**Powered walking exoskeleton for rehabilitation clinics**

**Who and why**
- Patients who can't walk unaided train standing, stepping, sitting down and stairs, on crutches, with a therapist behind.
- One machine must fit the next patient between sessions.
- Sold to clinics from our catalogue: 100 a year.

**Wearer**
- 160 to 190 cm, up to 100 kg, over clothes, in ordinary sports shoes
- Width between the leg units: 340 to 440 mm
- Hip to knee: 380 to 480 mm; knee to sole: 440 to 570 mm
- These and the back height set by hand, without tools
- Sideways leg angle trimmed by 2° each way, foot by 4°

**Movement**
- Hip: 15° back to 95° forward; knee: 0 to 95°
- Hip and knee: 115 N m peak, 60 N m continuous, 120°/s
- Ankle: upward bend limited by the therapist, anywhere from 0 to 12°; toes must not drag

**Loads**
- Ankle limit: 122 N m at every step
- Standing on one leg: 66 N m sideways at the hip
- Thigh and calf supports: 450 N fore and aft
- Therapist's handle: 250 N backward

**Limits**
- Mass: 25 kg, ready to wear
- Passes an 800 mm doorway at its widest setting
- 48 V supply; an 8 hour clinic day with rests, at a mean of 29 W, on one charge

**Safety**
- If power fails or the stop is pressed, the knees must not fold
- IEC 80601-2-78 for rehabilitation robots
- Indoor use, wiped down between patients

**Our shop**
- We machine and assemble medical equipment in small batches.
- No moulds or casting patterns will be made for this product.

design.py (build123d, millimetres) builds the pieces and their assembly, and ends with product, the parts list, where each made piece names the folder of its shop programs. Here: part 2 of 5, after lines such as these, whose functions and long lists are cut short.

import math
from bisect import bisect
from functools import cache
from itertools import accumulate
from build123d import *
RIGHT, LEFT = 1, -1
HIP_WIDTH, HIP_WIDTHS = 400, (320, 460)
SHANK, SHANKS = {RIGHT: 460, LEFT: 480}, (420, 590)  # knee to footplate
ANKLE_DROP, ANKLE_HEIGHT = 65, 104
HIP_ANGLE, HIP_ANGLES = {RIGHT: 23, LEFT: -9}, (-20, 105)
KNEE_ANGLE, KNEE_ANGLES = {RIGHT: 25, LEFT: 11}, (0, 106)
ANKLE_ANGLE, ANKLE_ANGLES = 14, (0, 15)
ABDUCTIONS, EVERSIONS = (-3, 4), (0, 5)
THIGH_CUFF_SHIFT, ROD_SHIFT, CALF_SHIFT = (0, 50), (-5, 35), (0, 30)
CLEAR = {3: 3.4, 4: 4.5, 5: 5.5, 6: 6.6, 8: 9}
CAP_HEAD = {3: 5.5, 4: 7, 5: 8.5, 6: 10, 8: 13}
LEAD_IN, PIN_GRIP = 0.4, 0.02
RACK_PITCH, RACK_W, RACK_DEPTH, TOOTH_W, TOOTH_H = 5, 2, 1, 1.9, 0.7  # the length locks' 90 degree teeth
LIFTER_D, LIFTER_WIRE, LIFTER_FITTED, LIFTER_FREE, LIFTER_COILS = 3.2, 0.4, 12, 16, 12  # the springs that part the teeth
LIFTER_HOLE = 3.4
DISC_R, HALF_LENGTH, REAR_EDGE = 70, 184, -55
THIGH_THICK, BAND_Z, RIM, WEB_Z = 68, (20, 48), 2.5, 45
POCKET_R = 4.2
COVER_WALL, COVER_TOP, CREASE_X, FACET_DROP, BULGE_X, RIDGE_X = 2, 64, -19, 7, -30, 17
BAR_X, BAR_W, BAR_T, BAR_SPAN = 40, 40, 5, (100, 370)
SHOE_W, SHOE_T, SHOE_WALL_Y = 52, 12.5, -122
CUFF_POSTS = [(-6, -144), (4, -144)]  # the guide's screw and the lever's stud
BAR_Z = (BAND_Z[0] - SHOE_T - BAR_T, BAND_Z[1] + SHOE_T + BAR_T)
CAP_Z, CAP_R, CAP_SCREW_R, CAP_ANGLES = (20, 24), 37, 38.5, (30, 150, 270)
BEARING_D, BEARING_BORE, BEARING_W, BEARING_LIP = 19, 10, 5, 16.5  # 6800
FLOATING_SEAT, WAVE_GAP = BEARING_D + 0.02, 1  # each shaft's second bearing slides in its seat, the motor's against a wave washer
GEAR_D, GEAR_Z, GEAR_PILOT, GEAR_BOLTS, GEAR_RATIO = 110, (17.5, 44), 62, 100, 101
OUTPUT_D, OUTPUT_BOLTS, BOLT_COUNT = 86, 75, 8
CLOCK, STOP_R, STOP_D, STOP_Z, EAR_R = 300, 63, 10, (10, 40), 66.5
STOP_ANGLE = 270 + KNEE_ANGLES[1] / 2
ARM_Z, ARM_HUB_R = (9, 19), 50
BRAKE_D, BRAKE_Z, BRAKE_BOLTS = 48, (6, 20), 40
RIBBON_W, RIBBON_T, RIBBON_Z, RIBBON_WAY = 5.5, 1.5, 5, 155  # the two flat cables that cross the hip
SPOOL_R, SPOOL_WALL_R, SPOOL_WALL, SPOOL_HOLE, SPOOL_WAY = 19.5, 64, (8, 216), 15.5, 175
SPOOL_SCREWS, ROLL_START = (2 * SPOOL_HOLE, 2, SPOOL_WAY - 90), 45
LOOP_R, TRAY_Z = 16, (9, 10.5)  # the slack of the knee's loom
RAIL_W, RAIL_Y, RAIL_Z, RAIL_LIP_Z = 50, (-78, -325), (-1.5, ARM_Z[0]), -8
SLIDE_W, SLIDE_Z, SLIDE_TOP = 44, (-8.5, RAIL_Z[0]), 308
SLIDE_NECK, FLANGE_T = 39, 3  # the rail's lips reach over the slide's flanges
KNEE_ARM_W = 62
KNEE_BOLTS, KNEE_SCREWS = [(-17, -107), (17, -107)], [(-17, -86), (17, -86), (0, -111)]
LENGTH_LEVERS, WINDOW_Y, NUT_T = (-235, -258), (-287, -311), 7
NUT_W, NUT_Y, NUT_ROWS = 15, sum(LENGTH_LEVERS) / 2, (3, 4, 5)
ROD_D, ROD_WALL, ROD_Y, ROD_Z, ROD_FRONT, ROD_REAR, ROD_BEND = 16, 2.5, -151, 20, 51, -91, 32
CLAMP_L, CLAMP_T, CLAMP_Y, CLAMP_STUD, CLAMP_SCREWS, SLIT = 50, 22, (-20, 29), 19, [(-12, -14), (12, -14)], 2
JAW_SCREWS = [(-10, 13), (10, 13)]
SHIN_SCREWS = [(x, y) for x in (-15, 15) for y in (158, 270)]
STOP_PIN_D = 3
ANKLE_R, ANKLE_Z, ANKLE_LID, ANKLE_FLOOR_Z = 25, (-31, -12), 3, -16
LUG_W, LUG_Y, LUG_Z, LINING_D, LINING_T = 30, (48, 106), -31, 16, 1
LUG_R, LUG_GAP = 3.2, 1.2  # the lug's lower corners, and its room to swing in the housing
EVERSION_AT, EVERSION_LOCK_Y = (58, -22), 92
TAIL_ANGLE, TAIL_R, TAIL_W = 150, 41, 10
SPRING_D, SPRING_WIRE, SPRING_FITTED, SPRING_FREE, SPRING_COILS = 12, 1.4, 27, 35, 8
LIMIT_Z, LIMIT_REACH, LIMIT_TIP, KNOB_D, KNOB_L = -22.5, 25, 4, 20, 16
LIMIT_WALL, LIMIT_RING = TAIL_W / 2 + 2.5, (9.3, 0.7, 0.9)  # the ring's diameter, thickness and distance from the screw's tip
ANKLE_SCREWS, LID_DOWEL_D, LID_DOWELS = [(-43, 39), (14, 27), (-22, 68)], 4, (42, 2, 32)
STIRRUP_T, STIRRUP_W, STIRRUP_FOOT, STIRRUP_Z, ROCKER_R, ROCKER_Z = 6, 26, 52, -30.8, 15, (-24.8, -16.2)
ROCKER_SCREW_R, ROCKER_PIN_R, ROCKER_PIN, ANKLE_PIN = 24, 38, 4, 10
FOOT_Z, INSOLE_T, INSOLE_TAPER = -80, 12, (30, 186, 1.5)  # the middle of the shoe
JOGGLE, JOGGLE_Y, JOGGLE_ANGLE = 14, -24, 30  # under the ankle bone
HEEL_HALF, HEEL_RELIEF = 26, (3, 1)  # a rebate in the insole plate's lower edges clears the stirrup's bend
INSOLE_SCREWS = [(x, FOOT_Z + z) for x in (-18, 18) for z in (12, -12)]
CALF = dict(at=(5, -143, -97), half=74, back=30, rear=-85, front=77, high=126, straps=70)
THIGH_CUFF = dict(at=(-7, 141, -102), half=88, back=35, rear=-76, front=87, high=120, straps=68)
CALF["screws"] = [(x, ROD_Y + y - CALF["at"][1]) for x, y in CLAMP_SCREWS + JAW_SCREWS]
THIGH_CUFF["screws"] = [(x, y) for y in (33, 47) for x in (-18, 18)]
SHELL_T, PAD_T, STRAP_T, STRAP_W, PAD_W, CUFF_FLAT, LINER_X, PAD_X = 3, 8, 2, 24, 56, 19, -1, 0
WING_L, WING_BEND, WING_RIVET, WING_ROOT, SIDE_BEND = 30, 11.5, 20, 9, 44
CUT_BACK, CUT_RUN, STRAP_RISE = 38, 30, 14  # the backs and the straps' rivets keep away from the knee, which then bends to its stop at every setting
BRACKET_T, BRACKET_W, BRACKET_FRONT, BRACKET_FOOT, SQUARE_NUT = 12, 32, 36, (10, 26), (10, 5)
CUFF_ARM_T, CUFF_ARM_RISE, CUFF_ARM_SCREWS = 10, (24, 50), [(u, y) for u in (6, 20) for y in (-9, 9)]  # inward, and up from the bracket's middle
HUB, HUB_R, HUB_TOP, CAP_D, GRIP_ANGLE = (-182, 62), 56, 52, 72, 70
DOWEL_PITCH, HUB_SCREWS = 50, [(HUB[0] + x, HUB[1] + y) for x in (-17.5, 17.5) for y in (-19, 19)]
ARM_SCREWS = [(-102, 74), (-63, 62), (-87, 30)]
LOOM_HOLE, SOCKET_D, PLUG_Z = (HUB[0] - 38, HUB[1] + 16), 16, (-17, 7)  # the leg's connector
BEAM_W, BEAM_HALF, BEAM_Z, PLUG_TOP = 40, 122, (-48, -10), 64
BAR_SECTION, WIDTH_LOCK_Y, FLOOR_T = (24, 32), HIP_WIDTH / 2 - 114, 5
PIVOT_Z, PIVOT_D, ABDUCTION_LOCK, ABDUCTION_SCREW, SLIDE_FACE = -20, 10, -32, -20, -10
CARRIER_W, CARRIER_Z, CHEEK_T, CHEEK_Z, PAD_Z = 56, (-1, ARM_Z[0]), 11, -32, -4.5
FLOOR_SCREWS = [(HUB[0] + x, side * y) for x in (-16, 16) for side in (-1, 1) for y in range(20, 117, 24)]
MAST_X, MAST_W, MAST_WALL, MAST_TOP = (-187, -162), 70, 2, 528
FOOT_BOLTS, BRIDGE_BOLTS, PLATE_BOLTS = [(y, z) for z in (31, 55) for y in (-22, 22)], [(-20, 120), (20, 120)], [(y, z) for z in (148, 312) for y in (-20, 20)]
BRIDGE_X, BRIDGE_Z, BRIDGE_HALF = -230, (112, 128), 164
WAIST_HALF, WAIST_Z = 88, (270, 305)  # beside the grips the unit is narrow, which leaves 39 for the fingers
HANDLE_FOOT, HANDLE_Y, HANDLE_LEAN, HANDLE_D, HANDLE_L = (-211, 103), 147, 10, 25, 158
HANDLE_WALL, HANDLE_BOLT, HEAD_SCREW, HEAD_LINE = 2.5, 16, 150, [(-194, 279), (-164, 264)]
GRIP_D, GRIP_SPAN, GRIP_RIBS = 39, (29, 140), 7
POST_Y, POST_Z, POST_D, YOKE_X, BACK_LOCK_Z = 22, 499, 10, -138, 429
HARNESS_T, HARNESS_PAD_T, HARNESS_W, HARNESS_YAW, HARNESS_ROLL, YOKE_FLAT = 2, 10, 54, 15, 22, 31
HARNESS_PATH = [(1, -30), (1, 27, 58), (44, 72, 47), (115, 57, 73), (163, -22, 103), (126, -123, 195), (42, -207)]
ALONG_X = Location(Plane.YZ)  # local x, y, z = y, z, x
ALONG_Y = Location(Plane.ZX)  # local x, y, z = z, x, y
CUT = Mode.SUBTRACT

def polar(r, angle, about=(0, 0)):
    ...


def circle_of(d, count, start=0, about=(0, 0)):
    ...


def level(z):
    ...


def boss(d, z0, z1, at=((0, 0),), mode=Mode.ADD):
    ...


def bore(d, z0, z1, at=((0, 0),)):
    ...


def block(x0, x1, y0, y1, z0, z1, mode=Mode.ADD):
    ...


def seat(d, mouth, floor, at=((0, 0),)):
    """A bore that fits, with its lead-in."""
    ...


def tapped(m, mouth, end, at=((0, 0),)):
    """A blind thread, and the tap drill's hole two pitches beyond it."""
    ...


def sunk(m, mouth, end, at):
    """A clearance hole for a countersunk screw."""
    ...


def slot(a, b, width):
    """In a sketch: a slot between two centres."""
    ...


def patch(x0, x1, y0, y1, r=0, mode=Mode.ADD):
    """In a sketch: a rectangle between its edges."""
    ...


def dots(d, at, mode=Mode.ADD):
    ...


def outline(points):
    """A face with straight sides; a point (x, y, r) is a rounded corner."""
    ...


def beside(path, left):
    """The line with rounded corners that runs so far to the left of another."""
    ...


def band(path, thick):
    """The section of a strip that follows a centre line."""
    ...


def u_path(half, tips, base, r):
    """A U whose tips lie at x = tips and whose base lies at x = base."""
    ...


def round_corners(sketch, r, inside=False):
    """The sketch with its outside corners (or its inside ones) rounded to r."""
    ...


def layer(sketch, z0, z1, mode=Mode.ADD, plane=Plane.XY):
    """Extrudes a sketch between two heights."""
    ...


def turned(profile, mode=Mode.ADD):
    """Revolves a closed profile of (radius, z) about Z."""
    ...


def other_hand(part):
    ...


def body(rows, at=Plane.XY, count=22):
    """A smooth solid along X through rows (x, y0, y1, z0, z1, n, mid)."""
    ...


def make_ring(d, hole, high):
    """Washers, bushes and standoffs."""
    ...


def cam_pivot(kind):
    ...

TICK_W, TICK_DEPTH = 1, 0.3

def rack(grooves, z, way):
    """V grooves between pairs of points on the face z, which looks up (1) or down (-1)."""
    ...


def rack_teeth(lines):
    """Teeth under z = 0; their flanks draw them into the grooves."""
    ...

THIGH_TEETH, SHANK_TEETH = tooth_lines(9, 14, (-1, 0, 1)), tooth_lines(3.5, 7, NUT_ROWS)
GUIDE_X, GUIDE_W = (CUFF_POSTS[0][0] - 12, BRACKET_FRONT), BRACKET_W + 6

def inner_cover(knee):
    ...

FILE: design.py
@cache
def make_left_knee_inner_cover():
    return inner_cover(knee=True)


def make_right_knee_inner_cover():
    return other_hand(make_left_knee_inner_cover())


@cache
def make_cable_spool():
    """It turns with the pelvis arm, and the flat cables wind on it."""
    z0, z1, z2 = COVER_WALL + 0.3, ARM_Z[0] - 1.2, ARM_Z[0]
    with BuildSketch() as channels:
        for side in (-1, 1):
            slot((SPOOL_HOLE, 0), polar(SPOOL_R + 3, side * 30), 2 * RIBBON_T + 0.8)
    with BuildPart() as p:
        boss(2 * SPOOL_R, z0, z1)
        layer(channels.sketch, z0, z1, CUT)
        boss(2 * SPOOL_WALL_R - 1, z1, z2)
        bore(23, z0, z1)
        bore(RIBBON_W + 1, z0, z2, [(SPOOL_HOLE, 0)])
        sunk(3, z0, z2, circle_of(*SPOOL_SCREWS[:2], 90))
    return p.part


@cache
def make_loom_tray():
    """About the hip's motor: it shuts in the shaft's end, and the slack of the knee's loom slides under it.."""
    (z0, z1), half, legs = TRAY_Z, LOOP_R + 5, circle_of(BRAKE_BOLTS, 3, CAP_ANGLES[0])
    with BuildPart() as p:
        block(-half - 1.5, half + 1.5, -40, 22, 3, z1)
        block(-half, half, -40, 22, 3, z0, CUT)
        boss(22, z1, CAP_Z[0])
        bore(19, z1, CAP_Z[0])
        boss(7.5, z1, CAP_Z[0], legs)
        sunk(3, z0, CAP_Z[0], legs)
    return p.part


# ---------------------------------------------------------------- Output arms and shank
def stop_ends(pin, angles):
    """Where the stop pin, which stands at that angle on a straight leg, meets the arm: one degree beyond the joint's range."""
    return pin + angles[0] - 1, pin + angles[1] + 1


def eared_hub(ends):
    """An arm's hub, with the two ears that meet the stop pin."""
    with BuildSketch() as s:
        Circle(ARM_HUB_R)
        for angle, way in zip(ends, (-1, 1)):
            add(outline([polar(40, angle + way), polar(EAR_R, angle + way), (*polar(EAR_R, angle + way * 15), 3), polar(44, angle + way * 36)]))
    return s.sketch


HIP_STOPS, KNEE_STOPS = stop_ends(STOP_ANGLE, HIP_ANGLES), stop_ends(-STOP_ANGLE, KNEE_ANGLES)


def output_hub(stops):
    """The pilot, bolt circle and bearing seat with which an arm sits on its gear, and the stop pin's seats.."""
    face = GEAR_Z[0]
    seat(OUTPUT_D + 0.04, ARM_Z[1], face)
    seat(FLOATING_SEAT, face, face - BEARING_W - WAVE_GAP)
    bore(STOP_D + 0.1, *ARM_Z, [polar(STOP_R, angle) for angle in stops])
    sunk(5, ARM_Z[0], face, circle_of(OUTPUT_BOLTS, BOLT_COUNT))


@cache
def make_knee_arm():
    half = KNEE_ARM_W / 2
    side = [(half, -20), (half, -98), (25.5, -140, 1.5), (21.5, -140, 1.5), (3.5, -119, 3.2)]
    with BuildSketch() as plan:
        add(eared_hub(KNEE_STOPS))
        add(outline(side + [(-p[0], *p[1:]) for p in side[::-1]]))
    with BuildPart() as p:
        layer(round_corners(plan.sketch, 5, inside=True), *ARM_Z)
        output_hub(KNEE_STOPS)
        turned([(13, ARM_Z[0] + 3), (31, ARM_Z[0] + 3), (31, GEAR_Z[0]), (13, GEAR_Z[0])], CUT)
        sunk(8, ARM_Z[1], ARM_Z[0], KNEE_BOLTS)
        sunk(4, ARM_Z[1], ARM_Z[0], KNEE_SCREWS)
    return p.part


LIFTER_Z = SLIDE_Z[0] - 2


@cache
def make_shank_rail():
    with BuildSketch() as pockets:
        patch(-16, 16, -158, -118, POCKET_R)
        patch(-16, 16, -225, -174, POCKET_R)
        patch(-16, 16, RAIL_Y[1] + 7, -268, POCKET_R)
    with BuildSketch() as window:
        slot((0, WINDOW_Y[0] - 3), (0, WINDOW_Y[1] + 3), 6.4)
    with BuildPart() as p:
        block(-RAIL_W / 2, RAIL_W / 2, *RAIL_Y, RAIL_LIP_Z, RAIL_Z[1])
        block(-SLIDE_W / 2 - 0.05, SLIDE_W / 2 + 0.05, *RAIL_Y, RAIL_Z[0] - FLANGE_T - 0.1, RAIL_Z[0], CUT)
        block(-SLIDE_NECK / 2 - 0.2, SLIDE_NECK / 2 + 0.2, *RAIL_Y, RAIL_LIP_Z, RAIL_Z[0], CUT)
        bore(LIFTER_HOLE, RAIL_Z[0], LIFTER_Z + LIFTER_FITTED, [(0, NUT_Y)])
        layer(pockets.sketch, RAIL_Z[0], RAIL_Z[1] - 3, CUT)
        layer(window.sketch, *RAIL_Z, CUT)
        bore(8, *RAIL_Z, KNEE_BOLTS)
        bore(4, *RAIL_Z, KNEE_SCREWS)
        bore(CLEAR[6], *RAIL_Z, [(0, y) for y in LENGTH_LEVERS])
        sunk(5, *RAIL_Z, [(x, ROD_Y + y) for x, y in CLAMP_SCREWS])
    return p.part


SHANK_TICKS = [((-20, y), (-18 if k % 2 else -16, y)) for k, length in enumerate(range(SHANKS[0], SHANKS[1] + 1, 5)) for y in [length - ANKLE_DROP + RAIL_Y[1] - 1]]
SHANK_RACK = [((-7, y), (7, y)) for length in range(SHANKS[0] + NUT_ROWS[0] * RACK_PITCH, SHANKS[1] + NUT_ROWS[-1] * RACK_PITCH + 1, RACK_PITCH) for y in [length - ANKLE_DROP + NUT_Y]]
ANKLE_TICKS = [(polar(15, a, (0, 9)), polar(19, a, (0, 9))) for a in range(240, 301, 20)]


@cache
def make_shank_slide():
    """From the ankle axis. Its lug carries the eversion pin; its round end guards the ankle."""
    with BuildSketch() as plan:
        patch(-SLIDE_W / 2, SLIDE_W / 2, 9, SLIDE_TOP)
        dots(SLIDE_W, [(0, 9)])
    with BuildSketch() as way:
        slot((0, SHANKS[0] - ANKLE_DROP + LENGTH_LEVERS[1] + 0.2), (0, SHANKS[1] - ANKLE_DROP + LENGTH_LEVERS[0] - 0.2), 6.4)
    with BuildSketch() as lug:
        add(outline([(-LUG_W / 2, LUG_Y[0], LUG_R), (LUG_W / 2, LUG_Y[0], LUG_R), (LUG_W / 2, LUG_Y[1]), (-LUG_W / 2, LUG_Y[1])]))
        patch(-8, 8, EVERSION_LOCK_Y - 8, LUG_Y[1] + 10, POCKET_R, CUT)
    with BuildSketch() as ticks:
        for a, b in SHANK_TICKS + ANKLE_TICKS:
            slot(a, b, TICK_W)
    with BuildPart() as p:
        layer(plan.sketch, *SLIDE_Z)
        rack(SHANK_RACK, SLIDE_Z[0], -1)
        block(-SLIDE_W, SLIDE_W, -20, LUG_Y[0], SLIDE_Z[0], SLIDE_Z[1] - FLANGE_T, CUT)
        for side in (-1, 1):
            block(side * SLIDE_NECK / 2, side * SLIDE_W, LUG_Y[0], SLIDE_TOP, SLIDE_Z[0], SLIDE_Z[1] - FLANGE_T, CUT)
        layer(lug.sketch, LUG_Z, SLIDE_Z[0])
        layer(way.sketch, *SLIDE_Z, CUT)
        layer(ticks.sketch, SLIDE_Z[1] - TICK_DEPTH, SLIDE_Z[1], CUT)
        bore(3, *SLIDE_Z, SHIN_SCREWS)
        with Locations(ALONG_X):
            bore(6.05, -LUG_W, LUG_W, [EVERSION_AT])
            bore(6, -LUG_W, LUG_W, [(EVERSION_LOCK_Y, EVERSION_AT[1])])
    return p.part


@cache
def make_length_nut():
    half = (LENGTH_LEVERS[0] - LENGTH_LEVERS[1]) / 2
    with BuildPart() as p:
        with BuildSketch():
            patch(-NUT_W / 2, NUT_W / 2, -half - 8, NUT_ROWS[-1] * RACK_PITCH + 3, 2)
        extrude(amount=NUT_T)
        rack_teeth(SHANK_TEETH)
        bore(LIFTER_HOLE, 0, SLIDE_Z[0] - LIFTER_Z)
        bore(6, 0, NUT_T, [(0, -half), (0, half)])
    return p.part


@cache
def make_shin_cover():
    z = SLIDE_Z[0]
    with BuildPart() as p:
        layer(outline([(-21.5, z), (-21.5, z - 4, 1), (-10, z - 11, 12), (10, z - 11, 12), (21.5, z - 4, 1), (21.5, z)]), -SLIDE_TOP, -LUG_Y[1] - 2, plane=Plane.XZ)
        block(-8, 8, LUG_Y[1], SLIDE_TOP, z - NUT_T - 2, z, CUT)
        bore(CLEAR[3], z - 11, z, SHIN_SCREWS)
        bore(6.2, z - 11, z - 3.5, SHIN_SCREWS)
    return p.part


# ---------------------------------------------------------------- Ankle and foot
def along_tail(r, s, angle=TAIL_ANGLE):
    """A point r along the ankle's tail and s across it, toward the limit screw."""
    return polar(s, angle + 90, polar(r, angle))


@cache
def ankle_outline():
    back = -LUG_W / 2 - LINING_T
    with BuildSketch() as s:
        Circle(ANKLE_R)
        add(outline([(23, 0), (23, 67, 2), (LUG_W / 2 + 0.05, 67), (LUG_W / 2 + 0.05, LUG_Y[0] - LUG_GAP), (back, LUG_Y[0] - LUG_GAP), (back, 105), (-29, 105, 4), (-29, 73, 8),
                     (*along_tail(66, 9), 4), (*along_tail(62, 18), 3), along_tail(10, 18)]))
    return round_corners(s.sketch, LUG_R, inside=True)


EVERSION_SWING = (EVERSION_LOCK_Y - EVERSION_AT[0]) * math.radians(EVERSIONS[1])
LIMIT_FACE = 18
DRAG_SCREW = along_tail(TAIL_R, 12.5)  # its nylon tip keeps the limit screw set


@cache
def make_right_ankle_housing():
    wall, floor = LIMIT_WALL, -TAIL_W / 2 - SPRING_FITTED
    with BuildSketch() as room:
        add(outline([along_tail(0, 16), (*along_tail(34, wall), 6), (*along_tail(TAIL_R + 9.5, wall), 3.2), (*along_tail(TAIL_R + 9.5, floor), 3.2), (*along_tail(TAIL_R - 9.5, floor), 3.2),
                     (*along_tail(TAIL_R - 9.5, -16), 2), along_tail(0, -16)]))
        Circle(ROCKER_R + 1.2)
        add(outline([(-STIRRUP_W / 2, 0), (-STIRRUP_W / 2, -30), polar(30, ANKLE_ANGLES[1] - 89, polar(STIRRUP_W / 2 + 0.5, ANKLE_ANGLES[1])), polar(STIRRUP_W / 2 + 0.5, ANKLE_ANGLES[1])]))
    with BuildPart() as p:
        layer(ankle_outline(), *ANKLE_Z)
        layer(room.sketch, ANKLE_Z[0], ANKLE_FLOOR_Z, CUT)
        seat(ANKLE_PIN - PIN_GRIP, ANKLE_FLOOR_Z, ANKLE_Z[1])
        seat(LID_DOWEL_D - PIN_GRIP, *ANKLE_Z, circle_of(*LID_DOWELS))
        bore(4, LIMIT_Z, ANKLE_Z[1], [DRAG_SCREW])
        tapped(3, ANKLE_Z[0], ANKLE_Z[0] + 8, ANKLE_SCREWS)
        with Locations(ALONG_X):
            bore(6 - PIN_GRIP, -50, 30, [EVERSION_AT])
            bore(round(6 + EVERSION_SWING, 1), -35, 0, [(EVERSION_LOCK_Y, EVERSION_AT[1] + EVERSION_SWING / 2)])
        with Locations(Rot(0, 0, TAIL_ANGLE + 90) * ALONG_X):
            bore(8, 0, LIMIT_FACE + 1, [(-TAIL_R, LIMIT_Z)])
    return p.part


def make_left_ankle_housing():
    return other_hand(make_right_ankle_housing())


@cache
def make_ankle_lid():
    """Two dowels take the pin's load from it into the housing. The three holes are reamed through both, and the two stay a pair."""
    with BuildPart() as p:
        layer(ankle_outline(), -ANKLE_LID / 2, ANKLE_LID / 2)
        block(-40, 30, 74, 110, -2, 2, CUT)
        block(-40, 30, -30, JOGGLE_Y + 7, -2, 2, CUT)
        bore(ANKLE_PIN + PIN_GRIP, -2, 2)
        bore(LID_DOWEL_D + PIN_GRIP, -2, 2, circle_of(*LID_DOWELS))
        bore(CLEAR[3], -2, 2, ANKLE_SCREWS)
    return p.part


ROCKER_ANGLE = TAIL_ANGLE - ANKLE_ANGLE
ROCKER_SCREW, ROCKER_DOWEL = polar(ROCKER_SCREW_R, ROCKER_ANGLE), polar(ROCKER_PIN_R, ROCKER_ANGLE)


@cache
def rocker_outline():
    side = [(6, 13), (33, TAIL_W / 2, 10), (TAIL_R + 6, TAIL_W / 2, 1)]
    with BuildSketch() as s:
        Circle(ROCKER_R)
        add(outline([(*along_tail(p[0], way * p[1], ROCKER_ANGLE), *p[2:]) for way in (1, -1) for p in side[::way]]))
    return s.sketch


@cache
def make_rocker():
    """It carries the ankle's bush, and its tail lies between the spring and the limit screw.."""
    half = (ROCKER_Z[1] - ROCKER_Z[0]) / 2
    with BuildPart() as p:
        layer(rocker_outline(), -half, half)
        seat(ANKLE_PIN + 2, half, -half)
        bore(5, -half, half, [ROCKER_SCREW])
        seat(ROCKER_PIN - PIN_GRIP, half, -half, [ROCKER_DOWEL])
    return p.part


STIRRUP_SOLE = -ANKLE_DROP - INSOLE_T - STIRRUP_T / 2
STIRRUP_MID, STIRRUP_BEND = STIRRUP_Z + STIRRUP_T / 2, 2.5 * STIRRUP_T
STIRRUP_PATH = [(45, STIRRUP_MID), (JOGGLE_Y, STIRRUP_MID, STIRRUP_BEND), (JOGGLE_Y - JOGGLE / math.tan(math.radians(JOGGLE_ANGLE)), STIRRUP_MID - JOGGLE, STIRRUP_BEND),
                (STIRRUP_SOLE, STIRRUP_MID - JOGGLE, STIRRUP_BEND), (STIRRUP_SOLE, FOOT_Z - 20)]  # y, z


@cache
def make_right_stirrup():
    """Tempered steel, with its skin and edges smoothed: it carries the 122 N m of the ankle's limit at every step."""
    neck, wide = STIRRUP_W / 2, STIRRUP_FOOT / 2
    slope = Plane((0, JOGGLE_Y, STIRRUP_MID), (1, 0, 0), (0, *polar(1, 90 + JOGGLE_ANGLE)))
    waist = [(neck, 6), (neck, -9, 14), (wide, -21, 4), (wide, -23), (wide + 4, -23), (wide + 4, 6)]
    with BuildSketch() as plan:
        add(rocker_outline())
        patch(-neck, neck, JOGGLE_Y, 0)
        patch(-wide, wide, -90, JOGGLE_Y + 2)
    with BuildPart() as p:
        layer(band(STIRRUP_PATH, STIRRUP_T), -50, 30, plane=Plane.YZ)
        layer(plan.sketch, -110, 0, Mode.INTERSECT)
        for side in (-1, 1):
            layer(outline([(side * x, *more) for x, *more in waist]), -8, 8, CUT, slope)
        bore(ANKLE_PIN + 2, STIRRUP_Z - 1, 0)
        sunk(5, STIRRUP_Z, 0, [ROCKER_SCREW])
        bore(ROCKER_PIN + 0.05, STIRRUP_Z - 1, 0, [ROCKER_DOWEL])
        with Locations(ALONG_Y):
            bore(4, -90, -60, [(z, x) for x, z in INSOLE_SCREWS])
    return p.part


def make_left_stirrup():
    return other_hand(make_right_stirrup())


@cache
def make_insole_plate():
    """Size 42."""
    x0, x1, thin = INSOLE_TAPER
    side = [(-40, HEEL_HALF, 20), (x0, HEEL_HALF, 60), (115, 41, 90), (x1, 27, 26)]
    with BuildSketch() as relief:
        for way in (-1, 1):
            patch(-60, x0 + 8, way * (HEEL_HALF - HEEL_RELIEF[0]), way * 60, 8.2)
    with BuildPart() as p:
        layer(outline(side + [(x, -y, r) for x, y, r in side[::-1]]), 0, INSOLE_T)
        layer(outline([(x0, 0), (x1, INSOLE_T - thin), (x1, 0)]), -50, 50, CUT, Plane.XZ)
        layer(relief.sketch, 0, HEEL_RELIEF[1], CUT)
        sunk(4, INSOLE_T, 0, [(x, z - FOOT_Z) for x, z in INSOLE_SCREWS])
    return p.part


LIMIT_SCREW = [(LIMIT_TIP / 2, 0), (2.5, 0.5), (2.5, LIMIT_RING[2]), (LIMIT_TIP / 2, LIMIT_RING[2]), (LIMIT_TIP / 2, 1.64), (3, 1.64), (3, 2), (4, 3), (4, LIMIT_REACH - 3), (3, LIMIT_REACH - 3), (3, LIMIT_REACH), (KNOB_D / 2 - 1, LIMIT_REACH),
               (KNOB_D / 2, LIMIT_REACH + 1), (KNOB_D / 2, LIMIT_REACH + KNOB_L - 1), (KNOB_D / 2 - 1, LIMIT_REACH + KNOB_L)]


@cache
def make_limit_screw():
    """Its tip lies at z = 0."""
    with BuildPart() as p:
        turned([(0, 0), *LIMIT_SCREW, (0, LIMIT_REACH + KNOB_L)])
    return p.part


@cache
def make_limit_ring():
    """DIN 6799 4. It meets the housing's wall before the limit screw can leave its thread."""
    with BuildSketch() as s:
        dots(LIMIT_RING[0], [(0, 0)])
        dots(LIMIT_TIP, [(0, 0)], CUT)
        dots(2.4, [polar(2.6, a) for a in (120, -120)], CUT)
        patch(0, 6, -1.65, 1.65, mode=CUT)
    with BuildPart() as p:
        layer(s.sketch, 0, LIMIT_RING[1])
    return p.part


@cache
def make_toe_spring():
    return make_ring(SPRING_D, SPRING_D - 2 * SPRING_WIRE, SPRING_FITTED)


# The sports shoe, X forward from the ankle and Z up: x, half width, top. Its heel spreads round the stirrup
UPPER = [(-61, 9, -64), (-58, 19, -32), (-50, 32, -12), (-35, 47, -7), (0, 53, 3), (32, 51, 11), (57, 50, -6), (93, 50, -23), (133, 50, -38), (174, 42, -44), (201, 26, -51), (210, 9, -66)]
SOLE = [(-65, 10, -90), (-61, 24, -95), (-45, 44, -100), (0, 54, -102), (60, 52, -103), (125, 53, -104), (165, 47, -97), (199, 30, -87), (212, 10, -79)]  # x, half width, bottom
WELT = [(-80, -52), (-56, -57), (-25, -70), (12, -78), (70, -80), (115, -84), (171, -78), (200, -70), (220, -62)]
COLLAR = [(-42, 30), (-36, -10, 8), (-18, -38, 20), (16, -36, 18), (30, -6, 10), (36, 30)]
OVERLAYS = [  # heel counter, saddle, toe cap
    [(-70, -24), (-48, -34, 30), (-14, -76), (-14, -90), (-70, -90)],
    [(22, -90), (38, -52, 30), (44, 20), (112, -15), (112, -50, 10), (84, -44, 10), (66, -90)],
    [(128, -90), (140, -66, 20), (178, -58, 20), (190, -30), (220, -30), (220, -90)],
]
SHOE_ROOM = STIRRUP_Z + STIRRUP_T - JOGGLE - FOOT_Z
FLEX_GROOVES = (-24, 5, 35, 66, 104, 140)
LACING = [(116, -32), (100, -26), (84, -19), (68, -11), (53, -3)]

@cache
def make_shoe_upper():
    floor = -ANKLE_DROP - INSOLE_T
    with BuildSketch() as mouth:
        with Locations((-9, 0)):
            Ellipse(42, 33)
    with BuildPart() as p:
        add(body([(x, -w, w, -90, top, 3.6, -90) for x, w, top in UPPER]))
        for panel in OVERLAYS:
            with BuildPart():
                add(body([(x + math.copysign(1.2, x), -w - 1.2, w + 1.2, -90, top + 1.2, 3.6, -90) for x, w, top in UPPER]))
                layer(outline(panel), -70, 70, Mode.INTERSECT, Plane.XZ)
        layer(outline([*WELT, (220, -120), (-80, -120)]), -70, 70, CUT, Plane.XZ)
        add(body([(x + 5 * (x < -40) - 7 * (x > 190), 4 - w, w - 4, floor, top - 5, 3.6, floor) for x, w, top in UPPER[2:-1]], count=14), mode=CUT)
        layer(outline(COLLAR), -70, 70, CUT, Plane.XZ)
        layer(mouth.sketch, floor + 0.5, 30, CUT)
        block(-STIRRUP_FOOT / 2 - 1, STIRRUP_FOOT / 2 + 1, -SHOE_ROOM, SHOE_ROOM, floor - STIRRUP_T - 1.5, 0, CUT)
    return p.part


@cache
def make_shoe_sole():
    with BuildPart() as p:
        add(body([(x, -w, w, bottom, -40, 5, -80 if bottom < -90 else bottom + 10) for x, w, bottom in SOLE], count=18))
        layer(outline([*WELT, (220, 0), (-80, 0)]), -70, 70, CUT, Plane.XZ)
        with BuildSketch(level(-ANKLE_DROP - INSOLE_T)):
            patch(-42, 20, -28, 28, 12)
        extrude(amount=20, mode=CUT)
        block(-STIRRUP_FOOT / 2 - 1, STIRRUP_FOOT / 2 + 1, -SHOE_ROOM, SHOE_ROOM, STIRRUP_SOLE - STIRRUP_T / 2, 0, CUT)
        for x in FLEX_GROOVES:
            layer(outline([(x - 7, -107), (x + 7, -107), (x, -94, 2)]), -70, 70, CUT, Plane.XZ)
    return p.part


# ---------------------------------------------------------------- Cuffs: X forward, Y across the limb, Z along it
ROD_END = CALF["at"][2] - CLAMP_L / 2 - CALF_SHIFT[1]
ROD_PINS = [((CLAMP_L + STOP_PIN_D) / 2 - ROD_SHIFT[0], ROD_Z), (ROD_REAR, CALF["at"][2] + (CLAMP_L + STOP_PIN_D) / 2 - CALF_SHIFT[0])]  # x, z


@cache
def make_cuff_rod():
    """It lies in XY; Y is inward from its front leg."""
    with BuildPart() as p:
        with BuildLine() as line:
            FilletPolyline((ROD_FRONT, 0), (ROD_REAR, 0), (ROD_REAR, ROD_Z - ROD_END), radius=ROD_BEND)
        with BuildSketch(Plane.YZ.offset(ROD_FRONT)):
            Circle(ROD_D / 2)
            Circle(ROD_D / 2 - ROD_WALL, mode=CUT)
        sweep(path=line.line)
        bore(STOP_PIN_D, -ROD_D, ROD_D, [(x, ROD_Z - z) for x, z in ROD_PINS])
    return p.part


@cache
def make_rod_plug():
    stem = ROD_D / 2 - ROD_WALL - 0.05
    with BuildPart() as p:
        turned([(0, -10), (stem - 0.5, -10), (stem, -9), (stem, 0), (ROD_D / 2 + 1, 0), (ROD_D / 2 + 1, 2, 1), (0, 2)])
    return p.part


@cache
def make_rod_clamp():
    """A slit clamp. The rod runs along X, and it stands on z = 0."""
    side = [(CLAMP_L / 2, CLAMP_Y[0], 3), (CLAMP_L / 2, 10, 1), (20, 10, 3.2), (4, CLAMP_Y[1], 3)]
    middle = CLAMP_T / 2
    with BuildPart() as p:
        layer(outline(side + [(-x, y, r) for x, y, r in side[::-1]]), 0, CLAMP_T)
        with Locations(ALONG_X):
            bore(ROD_D + 0.05, -CLAMP_L, CLAMP_L, [(0, middle)])
        block(-CLAMP_L, CLAMP_L, 0, CLAMP_Y[1], middle - SLIT / 2, middle + SLIT / 2, CUT)
        bore(CLEAR[6], middle, CLAMP_T, [(0, CLAMP_STUD)])
        bore(6, 0, middle, [(0, CLAMP_STUD)])
        tapped(5, 0, 11, CLAMP_SCREWS)
        bore(5, 0, middle, JAW_SCREWS)
    return p.part


def both_sides(half):
    """A path that is symmetric about X, from its half at +Y."""
    return [(x, -y, *r) for x, y, *r in half[::-1]] + half


def on_wing(cuff, along):
    """A point on the outside of a wing, which leaves the back at 45 degrees."""
    return polar(along, 45, (cuff["rear"], cuff["back"]))


def side_corner(cuff):
    return cuff["rear"] + cuff["half"] - cuff["back"], cuff["half"], SIDE_BEND


def wing(cuff, side):
    """The outside of a wing: X runs along it from the back, and Y along the limb."""
    along = Vector(1, side, 0).normalized()
    return Plane((cuff["rear"], side * cuff["back"], 0), along, along.cross(Vector(0, 0, 1)))


def back_path(cuff, depth, bend, onward):
    return beside(both_sides([(cuff["rear"], cuff["back"], bend + depth), *onward]), -depth)


def shell_path(cuff):
    return back_path(cuff, SHELL_T / 2, WING_BEND, [on_wing(cuff, WING_L)])


def liner_path(cuff):
    return back_path(cuff, SHELL_T + PAD_T / 2, 1.5 * PAD_T, [side_corner(cuff), (LINER_X, cuff["half"])])


def away(cuff):
    """The way along the limb that leads away from the knee."""
    return math.copysign(1, cuff["at"][1])


def cut_back(cuff, half, length=None):
    """Takes the edge nearest the knee off a back, and slants its wings; a length rounds their ends."""
    way = -away(cuff)
    edge = lambda along: (along, way * (half - CUT_BACK + max(along - WING_ROOT, 0) * CUT_BACK / CUT_RUN))
    with BuildSketch() as waste:
        if length:
            patch(-12, length + 1, -half - 1, half + 1)
            add(outline([edge(-13), (*edge(WING_ROOT), 3), (*edge(length), 3), (length, -way * half, 6), (-13, -way * half)]), mode=CUT)
        else:
            add(outline([edge(-12), (*edge(WING_ROOT), 3), edge(WING_ROOT + CUT_RUN + 1), (-12, way * 2 * half)]))
    block(cuff["rear"] - 1, cuff["rear"] + 20, 6 - cuff["back"], cuff["back"] - 6, edge(0)[1], way * (half + 1), CUT)
    for side in (-1, 1):
        layer(waste.sketch, -14, 14, CUT, wing(cuff, side))


def cuff_shell(cuff):
    """Sheet aluminium; the straps pull along its wings."""
    half, rear = cuff["high"] / 2, cuff["rear"]
    with BuildPart() as p:
        layer(band(shell_path(cuff), SHELL_T), -half, half)
        cut_back(cuff, half, WING_L)
        with Locations(ALONG_X):
            bore(CLEAR[5], rear, rear + SHELL_T, cuff["screws"])
        with Locations(*[wing(cuff, side) for side in (-1, 1)]):
            bore(4.1, -5, 5, [(WING_RIVET, away(cuff) * STRAP_RISE + way * cuff["straps"] / 2) for way in (-1, 1)])
    return p.part


def cuff_liner(cuff):
    half = cuff["high"] / 2 - 3
    with BuildPart() as p:
        layer(band(liner_path(cuff), PAD_T), -half, half)
        cut_back(cuff, half)
    return p.part


def strip(path, thick, width, tip=0):
    """A strip of sheet that is bent along a path in XY, about z = 0; a U may have its tips rounded."""
    with BuildPart() as p:
        layer(band(path, thick), -width / 2, width / 2)
        if tip:
            fillet([e for e in p.edges().filter_by(Axis.Y) if abs(e.center().X - path[0][0]) < 1e-6], tip)
    return p.part


def pad_strip(cuff):
    return u_path(cuff["half"] - PAD_T / 2, PAD_X, cuff["front"] - PAD_T / 2, cuff["half"] - CUFF_FLAT - PAD_T / 2), PAD_T, PAD_W, 20


def ladder_strap(half_path, width, teeth, room=0):
    """A bought strap that follows a path from its front corner to its end, with teeth round the corners at those angles."""
    front, half, r = half_path[0]
    with BuildPart() as p:
        add(strip(beside(both_sides(half_path), -STRAP_T / 2), STRAP_T, width + 2 * room))
        for side in (-1, 1):
            with Locations(*[Pos(front - r, side * (half - r)) * Rot(0, 0, side * a) for a in teeth]):
                block(r + STRAP_T / 2, r + STRAP_T + 1.2, -1, 1, 2 - width / 2, width / 2 - 2)
    return p.part


def cuff_strap(cuff):
    """It turns on its rivets, and slants from them toward the knee."""
    front, r, rise = cuff["front"], cuff["half"] - CUFF_FLAT, away(cuff) * STRAP_RISE
    with BuildPart() as p:
        add(ladder_strap([(front, cuff["half"], r), side_corner(cuff), on_wing(cuff, WING_RIVET - 9)], STRAP_W, range(6, 70, 6), STRAP_RISE))
        layer(band([(cuff["rear"], rise), (on_wing(cuff, WING_L + 10)[0], rise, 60), (front - 0.8 * r, 0, 60), (front + 10, 0)], STRAP_W), -100, 100, Mode.INTERSECT, Plane.XZ)
        with Locations(*[wing(cuff, side) for side in (-1, 1)]):
            bore(4.1, -5, 5, [(WING_RIVET, rise)])
    return p.part


@cache
def make_calf_shell():
    return cuff_shell(CALF)


@cache
def make_thigh_shell():
    return cuff_shell(THIGH_CUFF)


@cache
def make_calf_liner():
    return cuff_liner(CALF)


@cache
def make_thigh_liner():
    return cuff_liner(THIGH_CUFF)


@cache
def make_shin_pad():
    return strip(*pad_strip(CALF))


@cache
def make_thigh_pad():
    return strip(*pad_strip(THIGH_CUFF))


@cache
def make_shin_strap():
    return cuff_strap(CALF)


@cache
def make_thigh_strap():
    return cuff_strap(THIGH_CUFF)


@cache
def make_buckle(width):
    """A ratchet buckle; it sits on x = 0."""
    half, k = width / 2 + 2, width / STRAP_W
    with BuildPart() as p:
        block(0, 2, -17, 17, -half, half)
        for z in (-half, half - 1.5):
            layer(outline([(0, -17), (9 * k, -17, 3), (17 * k, -4, 5), (15 * k, 12, 4), (0, 17)]), z, z + 1.5)
        layer(outline([(9 * k, -10, 3), (20 * k, -8, 5), (23 * k, 8, 8), (17 * k, 24, 1), (14 * k, 23, 1), (15 * k, 8, 3), (8 * k, 2, 3)]), 2.5 - half, half - 2.5)
        layer(outline([(2, -15), (8 * k, -22, 1), (10 * k, -19, 1), (5, -9)]), 4 - half, half - 4)
        boss(4, -half - 0.6, half + 0.6, [(12 * k, -3)])
    return p.part


BRACKET_X, BRACKET_Y, BRACKET_STUD = THIGH_CUFF["at"][0] + THIGH_CUFF["rear"], -CUFF_POSTS[1][1], CUFF_POSTS[1][0]
BRACKET_WAY = [(BRACKET_STUD - shift + way * 0.3, 0) for shift, way in zip(THIGH_CUFF_SHIFT, (-1, 1))]
NUT_WAY = [(BRACKET_STUD - shift + way * SQUARE_NUT[0] / 2, 0) for shift, way in zip(THIGH_CUFF_SHIFT, (1, -1))]
NUT_WAY_W, NUT_WAY_DEPTH = SQUARE_NUT[0] + 0.4, SQUARE_NUT[1] + 0.5
BRACKET_TICKS = [((x, -6), (x, 6)) for x in range(REAR_EDGE, BRACKET_X, -5)]
SHELL_SCREWS = [(x - THIGH_CUFF["at"][2], THIGH_CUFF["at"][1] + y - BRACKET_Y) for x, y in THIGH_CUFF["screws"]]  # on the cuff arm


@cache
def make_cuff_bracket():
    """It slides along X under the thigh's face, z = 0; its scale is read at the thigh's rear edge. It bears 80 MPa at 450 N."""
    thick, reach = BRACKET_FOOT
    side = [(BRACKET_X, 0), (BRACKET_X, -reach), (BRACKET_X + thick, -reach, 2), (BRACKET_X + thick, -BRACKET_T, 6.2), (BRACKET_FRONT, -BRACKET_T, 2), (BRACKET_FRONT, 0)]
    with BuildSketch() as way:
        slot(*BRACKET_WAY, CLEAR[6])
    with BuildSketch() as nut_way:
        slot(*NUT_WAY, NUT_WAY_W)
    with BuildSketch() as ticks:
        for a, b in BRACKET_TICKS:
            slot(a, b, TICK_W)
    with BuildPart() as p:
        layer(outline(side), -BRACKET_W / 2, BRACKET_W / 2, plane=Plane.XZ)
        layer(way.sketch, -BRACKET_T, 0, CUT)
        layer(nut_way.sketch, -BRACKET_T, NUT_WAY_DEPTH - BRACKET_T, CUT)
        layer(ticks.sketch, -TICK_DEPTH, 0, CUT)
        with Locations(ALONG_X):
            tapped(5, BRACKET_X, BRACKET_X + 12, [(y, -u) for u, y in CUFF_ARM_SCREWS[:2]])
            bore(5, BRACKET_X, BRACKET_X + thick, [(y, -u) for u, y in CUFF_ARM_SCREWS[2:]])
    return p.part


@cache
def make_cuff_arm():
    """X is inward from the thigh's face; it rises away from the knee, so that the calf's clamp passes under it."""
    half, (y0, y1), end = BRACKET_W / 2, CUFF_ARM_RISE, max(SHELL_SCREWS)[0] + 7
    with BuildPart() as p:
        layer(outline([(0, -half, 2), (28, -half, 10), (66, y0, 10), (end, y0, 4), (end, y1, 4), (54, y1, 10), (20, half, 10), (0, half, 2)]), -CUFF_ARM_T / 2, CUFF_ARM_T / 2)
        bore(CLEAR[5], -CUFF_ARM_T, CUFF_ARM_T, CUFF_ARM_SCREWS)
        bore(5, -CUFF_ARM_T, CUFF_ARM_T, SHELL_SCREWS)
    return p.part


@cache
def make_cuff_guide():
    """The bracket runs between its lips."""
    posts, lip = [(x, 0) for x, _ in CUFF_POSTS], 3
    with BuildSketch() as post:
        slot(*posts, 11)
    with BuildPart() as p:
        block(*GUIDE_X, -GUIDE_W / 2, GUIDE_W / 2, -lip, 5)
        block(BAR_X - SHOE_W / 2 - 0.5, GUIDE_X[1], -GUIDE_W, GUIDE_W, BAR_Z[0], 5, CUT)
        block(*GUIDE_X, -BRACKET_W / 2 - 0.1, BRACKET_W / 2 + 0.1, -lip, 0, CUT)
        layer(post.sketch, 5, BAND_Z[0])
        sunk(5, 0, BAND_Z[0], posts[:1])
        bore(CLEAR[6], 0, BAND_Z[0], posts[1:])
    return p.part


# ---------------------------------------------------------------- Pelvis
DOWELS = [(HUB[0], HUB[1] + side * DOWEL_PITCH / 2) for side in (-1, 1)]
ARM_EDGE = [(-182, 117), (-104, 104, 120), (-76, 88, 80), (0, 36), (-38, -23), (-112, 34, 20), (-150, 19)]
ARM_POCKET = [(-145, 103, 6), (-106, 97, 100), (-68, 74, 4.2), (-70, 40, 4.2), (-82, 36, 6), (-112, 42, 25), (-145, 29, 6)]
ARM_LID_SCREWS = [(-148, 107), (-148, 24), (-114, 35.3), (-76, 12), (-49, 62), (-80, 85.5), (-112, 100)]
BOX_X, BOX_Z, ARM_LID_T, SOCKET_FLOOR_Z = HUB[0] + 30, (-3, 16.5), 2, 12.5
RIBBON_HOLE, RIBBON_FLOOR_Z = (-134, 75), ARM_Z[0] + 2 * RIBBON_T + 0.5
# The arm's cover, along the line from the hub to the hip: along, from, to, high
ARM_SHELL = [(0, -46, 52, 47), (35, -37, 58, 45), (55, -21, 60, 38), (75, -7, 60, 30), (100, -12, 55, 26), (140, -24, 42, 25)]


@cache
def arm_outline():
    with BuildSketch() as s:
        add(eared_hub(HIP_STOPS))
        dots(2 * HUB_R, [HUB])
        add(outline(ARM_EDGE))
    return round_corners(s.sketch, 6, inside=True)


@cache
def box_outline():
    """The arm's deep part, between the hub's carrier and the hip's disc."""
    with BuildSketch() as s:
        add(arm_outline())
        patch(BOX_X, 0, -20, 130, mode=Mode.INTERSECT)
        Circle(DISC_R + 2, mode=CUT)
    return round_corners(s.sketch, 4)


@cache
def make_right_pelvis_arm():
    """With its lid it is a closed box, which the 66 N m of standing on one leg twist by 0.5 degrees."""
    with BuildSketch() as groove:
        slot(polar(SPOOL_HOLE, SPOOL_WAY), polar(DISC_R + 30, RIBBON_WAY), RIBBON_W + 0.9)
    with BuildSketch() as socket_room:
        dots(2 * HUB_R - 6, [HUB])
        patch(HUB[0] - 24, 0, 0, 200, mode=CUT)
    with BuildPart() as p:
        layer(arm_outline(), *ARM_Z)
        layer(box_outline(), BOX_Z[0], ARM_Z[0])
        layer(outline(ARM_POCKET), *BOX_Z, CUT)
        layer(groove.sketch, BOX_Z[0], RIBBON_FLOOR_Z, CUT)
        layer(round_corners(socket_room.sketch, POCKET_R), SOCKET_FLOOR_Z, ARM_Z[1], CUT)
        boss(8, ARM_Z[0], BOX_Z[1], ARM_SCREWS[:1])
        output_hub(HIP_STOPS)
        bore(CLEAR[8], *ARM_Z, [HUB])
        bore(CLEAR[6], *ARM_Z, HUB_SCREWS)
        seat(8.03, *ARM_Z, DOWELS)
        bore(SOCKET_D + 0.2, *ARM_Z, [LOOM_HOLE])
        bore(12, *ARM_Z, [RIBBON_HOLE])
        tapped(3, ARM_Z[1], ARM_Z[1] - 8, ARM_SCREWS[1:])
        bore(3, *ARM_Z, ARM_SCREWS[:1])
        tapped(3, BOX_Z[0], BOX_Z[0] + 7, ARM_LID_SCREWS)
        tapped(3, ARM_Z[0], ARM_Z[0] + 6.2, circle_of(*SPOOL_SCREWS))
    return p.part


@cache
def make_arm_lid():
    """It is bonded and screwed over the arm's box.."""
    with BuildPart() as p:
        layer(box_outline(), -ARM_LID_T / 2, ARM_LID_T / 2)
        bore(CLEAR[3], -ARM_LID_T, ARM_LID_T, ARM_LID_SCREWS)
    return p.part


def make_left_pelvis_arm():
    return other_hand(make_right_pelvis_arm())


@cache
def make_right_arm_cover():
    z0, top = ARM_Z[1], HUB_TOP
    way = Plane(origin=(*HUB, 0), x_dir=(-HUB[0], -HUB[1], 0), z_dir=(0, 0, 1))
    with BuildPart() as hub:
        turned([(0, z0), (HUB_R, z0), (HUB_R, top - 12, 6), (HUB_R - 7, top - 3, 6), (45, top), (42, top), (41, top - 2), (CAP_D / 2 + 0.5, top - 2), (CAP_D / 2 + 0.5, top - 6), (0, top - 6)])
    with BuildPart() as room:
        turned([(0, z0), (HUB_R - 2.5, z0), (HUB_R - 2.5, top - 14), (HUB_R - 8, top - 8.5), (0, top - 8.5)])
    with BuildPart() as p:
        add(body([(x, a, b, z0 - 2, high, 4, z0 - 2) for x, a, b, high in ARM_SHELL], way, 14))
        block(-300, 0, -50, 200, 0, z0, CUT)
        bore(2 * HUB_R - 16, z0, top, [HUB])
        add(hub.part.moved(Pos(*HUB)))
        add(room.part.moved(Pos(*HUB)), mode=CUT)
        add(body([(x, a + 6, b - 6, z0 - 2, high - 3, 4, z0 - 2) for x, a, b, high in ARM_SHELL[1:]], way, 12), mode=CUT)
        bore(2 * DISC_R + 3, 0, top)
        boss(8, z0, z0 + 4, ARM_SCREWS[1:])
        boss(8, z0, z0 + 9, ARM_SCREWS[:1])
        bore(CLEAR[3], z0, top, ARM_SCREWS)
        bore(6.2, z0 + 3, top, ARM_SCREWS)
        bore(25, z0, top, [HUB])
        bore(CAP_HEAD[6] + 1, z0, top, HUB_SCREWS)
    return p.part


def make_left_arm_cover():
    return other_hand(make_right_arm_cover())


STEM_D, STEM_TOP, HUB_PIN_Z = 12, HUB_TOP + 6, HUB_TOP + 2
HUB_SPINDLE = [(3, CARRIER_Z[0]), (4, CARRIER_Z[0] + 1), (4, ARM_Z[0]), (3.1, ARM_Z[0]), (3.1, ARM_Z[0] + 3), (4, ARM_Z[0] + 3), (4, ARM_Z[1]), (10, ARM_Z[1]),
               (10, ARM_Z[1] + 4), (STEM_D / 2, ARM_Z[1] + 4), (STEM_D / 2, STEM_TOP - 0.5), (STEM_D / 2 - 0.5, STEM_TOP)]


@cache
def make_hub_spindle():
    """It draws the arm onto the dowels."""
    with BuildPart() as p:
        turned([(0, CARRIER_Z[0]), *HUB_SPINDLE, (0, STEM_TOP)])
        with Locations(ALONG_X):
            bore(3, -STEM_D, STEM_D, [(0, HUB_PIN_Z)])
    return p.part


@cache
def make_hub_cap():
    """Its grip lies along X."""
    top, r = HUB_TOP, CAP_D / 2
    with BuildSketch() as grip:
        SlotOverall(CAP_D - 6, 17)
    with BuildPart() as p:
        turned([(0, top - 5.5), (r, top - 5.5), (r, top - 1.5, 1), (r - 3, top - 1.5), (r - 4, top - 2.5), (0, top - 0.5)])
        layer(grip.sketch, top - 3, top + 10)
        fillet(p.edges().group_by(Axis.Z)[-1], 4)
        for side in (-1, 1):
            block(side * 21, side * 22, -9, 9, top + 9, top + 10, CUT)
        bore(STEM_D + 0.2, top - 6, STEM_TOP + 0.5)
        with Locations(ALONG_X):
            bore(3.2, -r, r, [(0, HUB_PIN_Z)])
    return p.part


@cache
def make_leg_socket():
    """It stands in the pelvis arm, at the arm's own heights."""
    r = SOCKET_D / 2
    with BuildPart() as p:
        turned([(5, PLUG_Z[1]), (r + 1, PLUG_Z[1]), (r + 1, ARM_Z[0]), (r, ARM_Z[0]), (r, ARM_Z[1]), (0, ARM_Z[1]), (0, 14), (5, 14)])
    return p.part


@cache
def make_leg_plug():
    z0, z1 = PLUG_Z
    with BuildPart() as p:
        turned([(0, z0), (4.5, z0), (7, z0 + 8), (7, z1 - 10), (8, z1 - 10), (8, z1), (5, z1), (5, 14), (0, 14)])
    return p.part


LOCK_RADIUS = HUB[1] - ABDUCTION_LOCK
LOCK_ENDS = [polar(LOCK_RADIUS, 180 + a, (HUB[1], PIVOT_Z)) for a in ABDUCTIONS]  # y, z


@cache
def make_hub_carrier():
    """It swings on the width slide for abduction, and carries the pelvis arm. About the hub's x."""
    inner = BAR_SECTION[0] / 2 + 0.05
    cheek = [(BEAM_Z[0], CARRIER_Z[0]), (BEAM_Z[0], CHEEK_Z, 4), (-18, CHEEK_Z, 4), (-4, -12, 8), (34, -12, 8), (48, CHEEK_Z + 1, 6), (74, CHEEK_Z + 1, 6), (94, CARRIER_Z[0])]
    with BuildSketch() as plan:
        patch(-CARRIER_W / 2, CARRIER_W / 2, BEAM_Z[0], HUB[1] + DOWEL_PITCH / 2 + 10, 5)
    with BuildSketch() as way:
        slot(*[(y, z + math.copysign(0.2, PIVOT_Z - z)) for y, z in LOCK_ENDS], 6.4)
    with BuildSketch() as pad:  # it lengthens the set screw's thread
        patch(-inner, inner, ABDUCTION_SCREW - 15, ABDUCTION_SCREW + 15)
        for side in (-1, 1):
            patch(-inner, inner, ABDUCTION_SCREW + side * 6.5, ABDUCTION_SCREW + side * 40, 8.2, CUT)
    with BuildSketch() as mark:
        slot((0, ABDUCTION_SCREW - 7), (0, BEAM_Z[0] + 3), 2.6)
    with BuildPart() as p:
        layer(plan.sketch, *CARRIER_Z)
        for side in (-1, 1):
            layer(outline(cheek), side * inner, side * (inner + CHEEK_T), plane=Plane.YZ)
        layer(pad.sketch, PAD_Z, CARRIER_Z[0])
        bore(8, SLIDE_FACE, CARRIER_Z[1], [(0, ABDUCTION_SCREW)])
        layer(way.sketch, -CARRIER_W, CARRIER_W, CUT, Plane.YZ)
        layer(mark.sketch, CARRIER_Z[1] - 1, CARRIER_Z[1], CUT)
        with Locations(ALONG_X):
            bore(PIVOT_D - PIN_GRIP, -CARRIER_W, CARRIER_W, [(HUB[1], PIVOT_Z)])
        bore(8, *CARRIER_Z, [(0, HUB[1])])
        tapped(6, CARRIER_Z[1], CARRIER_Z[1] - 17, [(x - HUB[0], y) for x, y in HUB_SCREWS])
        seat(8 - PIN_GRIP, CARRIER_Z[1], CARRIER_Z[0], [(0, y) for _, y in DOWELS])
    return p.part


@cache
def make_width_slide():
    """About the hub's x.."""
    half, y0, y1 = BAR_SECTION[0] / 2, BEAM_Z[0] + 0.1, BEAM_Z[0] + BAR_SECTION[1]
    tail, lock = 2 + (HIP_WIDTH - HIP_WIDTHS[0] - HIP_WIDTH) / 2, WIDTH_LOCK_Y - HIP_WIDTH / 2
    with BuildSketch() as side:
        add(outline([(y0, tail, 2), (y0, SLIDE_FACE, 2), (HUB[1] + 11, SLIDE_FACE, 9), (HUB[1] + 11, PIVOT_Z - 10, 9), (y1, PIVOT_Z - 10, 4.2), (y1, tail, 2)]))
        for z0, z1 in ((tail + 6, lock - 9), (lock + 9, lock + 42), (lock + 50, PIVOT_Z - 12)):
            patch(y0 + 7, y1 - 7, z0, z1, POCKET_R, CUT)
    with BuildPart() as p:
        layer(side.sketch, -half, half, plane=Plane.YZ)
        with Locations(ALONG_X):
            seat(PIVOT_D + 0.03, half, -half, [(HUB[1], PIVOT_Z)])
            bore(6, -half, half, [(ABDUCTION_LOCK, PIVOT_Z)])
        with Locations(ALONG_Y):
            tapped(6, y1, y1 - 18, [(lock, 0)])
    return p.part


WIDTH_SHIFT = tuple((w - HIP_WIDTH) / 2 for w in HIP_WIDTHS)


@cache
def make_crossmember():
    """A channel for the two width slides, with the plug on which the mast stands."""
    x, half = HUB[0], MAST_W / 2 - MAST_WALL - 0.1
    top = [(BEAM_HALF, BEAM_Z[0]), (BEAM_HALF, BEAM_Z[1]), (half, BEAM_Z[1]), (half, PLUG_TOP, 3)]
    with BuildSketch() as ways:
        for side in (-1, 1):
            slot((x, side * (WIDTH_LOCK_Y + WIDTH_SHIFT[0] + 1.2)), (x, side * (WIDTH_LOCK_Y + WIDTH_SHIFT[1] - 1.2)), 8.4)
    with BuildSketch() as panel:
        patch(8 - BEAM_HALF, BEAM_HALF - 8, BEAM_Z[0] + 12, BEAM_Z[1] - 6, 8.2)
    with BuildPart() as p:
        layer(outline(top + [(-q[0], *q[1:]) for q in top[::-1]]), x - BEAM_W / 2, x + BEAM_W / 2, plane=Plane.YZ)
        for side in (-1, 1):
            layer(panel.sketch, x + side * (BEAM_W / 2 - 3.5), x + side * BEAM_W / 2, CUT, Plane.YZ)
        block(x - BEAM_W, MAST_X[0] + MAST_WALL + 0.1, -50, 50, BEAM_Z[1], PLUG_TOP, CUT)
        block(MAST_X[1] - MAST_WALL, x + BEAM_W, -50, 50, BEAM_Z[1], PLUG_TOP, CUT)
        block(x - BAR_SECTION[0] / 2 - 0.05, x + BAR_SECTION[0] / 2 + 0.05, -BEAM_HALF, BEAM_HALF, BEAM_Z[0], BEAM_Z[0] + BAR_SECTION[1], CUT)
        layer(ways.sketch, *BEAM_Z, CUT)
        tapped(4, BEAM_Z[0], BEAM_Z[0] + 9, FLOOR_SCREWS)
        with Locations(ALONG_X):
            bore(6, *MAST_X, FOOT_BOLTS)
            bore(20, *MAST_X, [(0, 43), (0, 14)])
    return p.part


@cache
def make_channel_floor():
    """It closes the crossmember to a box, which carries the hips' torque."""
    with BuildPart() as p:
        with BuildSketch():
            RectangleRounded(BEAM_W + 6, 2 * BEAM_HALF + 2, 3)
        extrude(amount=FLOOR_T)
        sunk(4, 0, FLOOR_T, [(x - HUB[0], y) for x, y in FLOOR_SCREWS])
    return p.part


GROMMET_D = 16
DRUM_R, DRUM_HALF, DRUM_SCREWS, LOOM_WAYS = 55, 120, [(-205, side * 46) for side in (-1, 1)], [(-208, side * 70) for side in (-1, 1)]
DRUM_EXIT, BAY_R, BAY_Y = (-217, 84), 77, 33


@cache
def make_pelvis_cover():
    """The drum between the hubs. Its middle stores the looms' slack, and the width levers swing upright in the bays beside it."""
    with BuildPart() as p:
        for inset, mode in ((0, Mode.ADD), (2.5, CUT)):
            with BuildSketch() as side:
                dots(2 * (DRUM_R - inset), [HUB])
                patch(-222 + inset, -170, HUB[1], BRIDGE_Z[0] - inset)
                patch(-300, MAST_X[0] - 0.5 - inset, 0, BRIDGE_Z[0] - inset, mode=Mode.INTERSECT)
            with BuildSketch() as bay:
                dots(2 * (BAY_R + inset), [(HUB[0], BEAM_Z[1] + cam_pivot("Cam"))])
            with BuildPart(mode=mode):
                layer(side.sketch, inset - DRUM_HALF, DRUM_HALF - inset, plane=Plane.XZ)
                for way in (-1, 1):
                    layer(bay.sketch, way * (BAY_Y - inset), way * DRUM_HALF, CUT, Plane.XZ)
        boss(9, BRIDGE_Z[0] - 10, BRIDGE_Z[0], DRUM_SCREWS)
        bore(2.3, BRIDGE_Z[0] - 10, BRIDGE_Z[0], DRUM_SCREWS)
        bore(GROMMET_D + 5, BRIDGE_Z[0] - 4, BRIDGE_Z[0], LOOM_WAYS)
        with Locations(ALONG_Y):
            bore(GROMMET_D, -200, 200, [DRUM_EXIT[::-1]])
    return p.part


def handle_frame(side):
    return Pos(HANDLE_FOOT[0], -side * HANDLE_Y, HANDLE_FOOT[1]) * Rot(0, HANDLE_LEAN, 0)


@cache
def make_handle_bridge():
    """It carries the handles, and the back unit stands on it."""
    z0, z1 = BRIDGE_Z
    with BuildSketch() as plan:
        patch(BRIDGE_X, MAST_X[0], -BRIDGE_HALF, BRIDGE_HALF, 6)
    with BuildSketch() as pockets:
        patch(BRIDGE_X + 8, MAST_X[0] - 18, -30, 30, POCKET_R)
        for side in (-1, 1):
            patch(BRIDGE_X + 8, MAST_X[0] - 5, side * 36, side * (WAIST_HALF - 4), POCKET_R)
    with BuildSketch() as under:
        for side in (-1, 1):
            patch(BRIDGE_X + 8, MAST_X[0] - 5, side * WAIST_HALF, side * (DRUM_HALF - 3), 8.2)
    with BuildPart() as p:
        layer(plan.sketch, HANDLE_FOOT[1] - 3, z1)
        block(BRIDGE_X, 0, -DRUM_HALF - 0.5, DRUM_HALF + 0.5, 0, z0, CUT)
        layer(pockets.sketch, z0 + 3, z1, CUT)
        layer(under.sketch, z0, z1 - 3, CUT)
        bore(GROMMET_D, z0, z1, LOOM_WAYS)
        bore(CLEAR[3], z0, z1, DRUM_SCREWS)
        with Locations(ALONG_X):
            tapped(5, MAST_X[0], MAST_X[0] - 13.5, BRIDGE_BOLTS)
        for side in (RIGHT, LEFT):
            with Locations(handle_frame(side)):
                bore(HANDLE_D + 0.1, -10, 40)
                with Locations(ALONG_Y):
                    sunk(5, side * (HANDLE_Y - BRIDGE_HALF), 0, [(HANDLE_BOLT, 0)])
                    bore(5, 0, side * 24, [(HANDLE_BOLT, 0)])
    return p.part


@cache
def make_grommet():
    """For a wall of up to 3 mm.."""
    r = GROMMET_D / 2
    with BuildPart() as p:
        turned([(r - 1.5, -1.5), (r + 1, -1.5), (r + 1, 0), (r, 0), (r, 3), (r + 2, 3), (r + 2, 4.5), (r - 1.5, 4.5)])
    return p.part


@cache
def make_handle_tube():
    with BuildPart() as p:
        boss(HANDLE_D, 0, HANDLE_L)
        bore(HANDLE_D - 2 * HANDLE_WALL, 0, HANDLE_L)
        with Locations(ALONG_Y):
            bore(CLEAR[5], -HANDLE_D, HANDLE_D, [(HANDLE_BOLT, 0)])
        with Locations(ALONG_X):
            bore(2.4, -HANDLE_D, 0, [(0, HEAD_SCREW)])
    return p.part


@cache
def make_grip():
    z0, z1 = GRIP_SPAN
    rib, r = (z1 - z0) / GRIP_RIBS, GRIP_D / 2
    ribs = [q for k in range(GRIP_RIBS) for z in [z0 + k * rib] for q in ((r - 2.5, z), (r, z + 0.8, 1.5), (r, z + rib - 0.8, 1.5))]
    with BuildPart() as p:
        turned([(HANDLE_D / 2, z0), *ribs, (r - 2.5, z1), (HANDLE_D / 2, z1)])
    return p.part


# ---------------------------------------------------------------- Shoulder straps
YOKE_T, YOKE_Z, YOKE_WING, STRAP_Z = 4, (474, 511), 58, 488
YOKE_TIP = polar(YOKE_WING, 90 + HARNESS_YAW, (YOKE_X + YOKE_T / 2, YOKE_FLAT))
YOKE_PATH = [(YOKE_TIP[0], -YOKE_TIP[1]), (YOKE_X + YOKE_T / 2, -YOKE_FLAT, 8), (YOKE_X + YOKE_T / 2, YOKE_FLAT, 8), YOKE_TIP]
TAB_T, TAB_W, TAB_SPAN, TAB_SCREW, LUG_T = 2, 30, (-4, 30), 19, 8
WEBBING_T, WEBBING_W, WEBBING_SPAN, BUCKLE_SPAN = 1.5, 25, (-74, -30), (-40, 8)


def harness_frame(side):
    """X forward and Y up in the plane of a shoulder strap, from the yoke's wing."""
    wing = Pos(YOKE_X + YOKE_T / 2, -side * YOKE_FLAT, STRAP_Z) * Rot(0, 0, -side * HARNESS_YAW)
    return wing * Pos(YOKE_T / 2, -side * 30, 0) * Rot(90 - side * HARNESS_ROLL, 0, 0)

def tab_frame(side):
    """X runs out of the strap's lower end, and Z out of its outer face."""
    (x0, y0, _), (x1, y1) = HARNESS_PATH[-2:]
    return harness_frame(side) * Pos(x1, y1) * Rot(0, 0, math.degrees(math.atan2(y1 - y0, x1 - x0))) * Pos(0, HARNESS_T / 2) * Rot(-90, 0, 0)
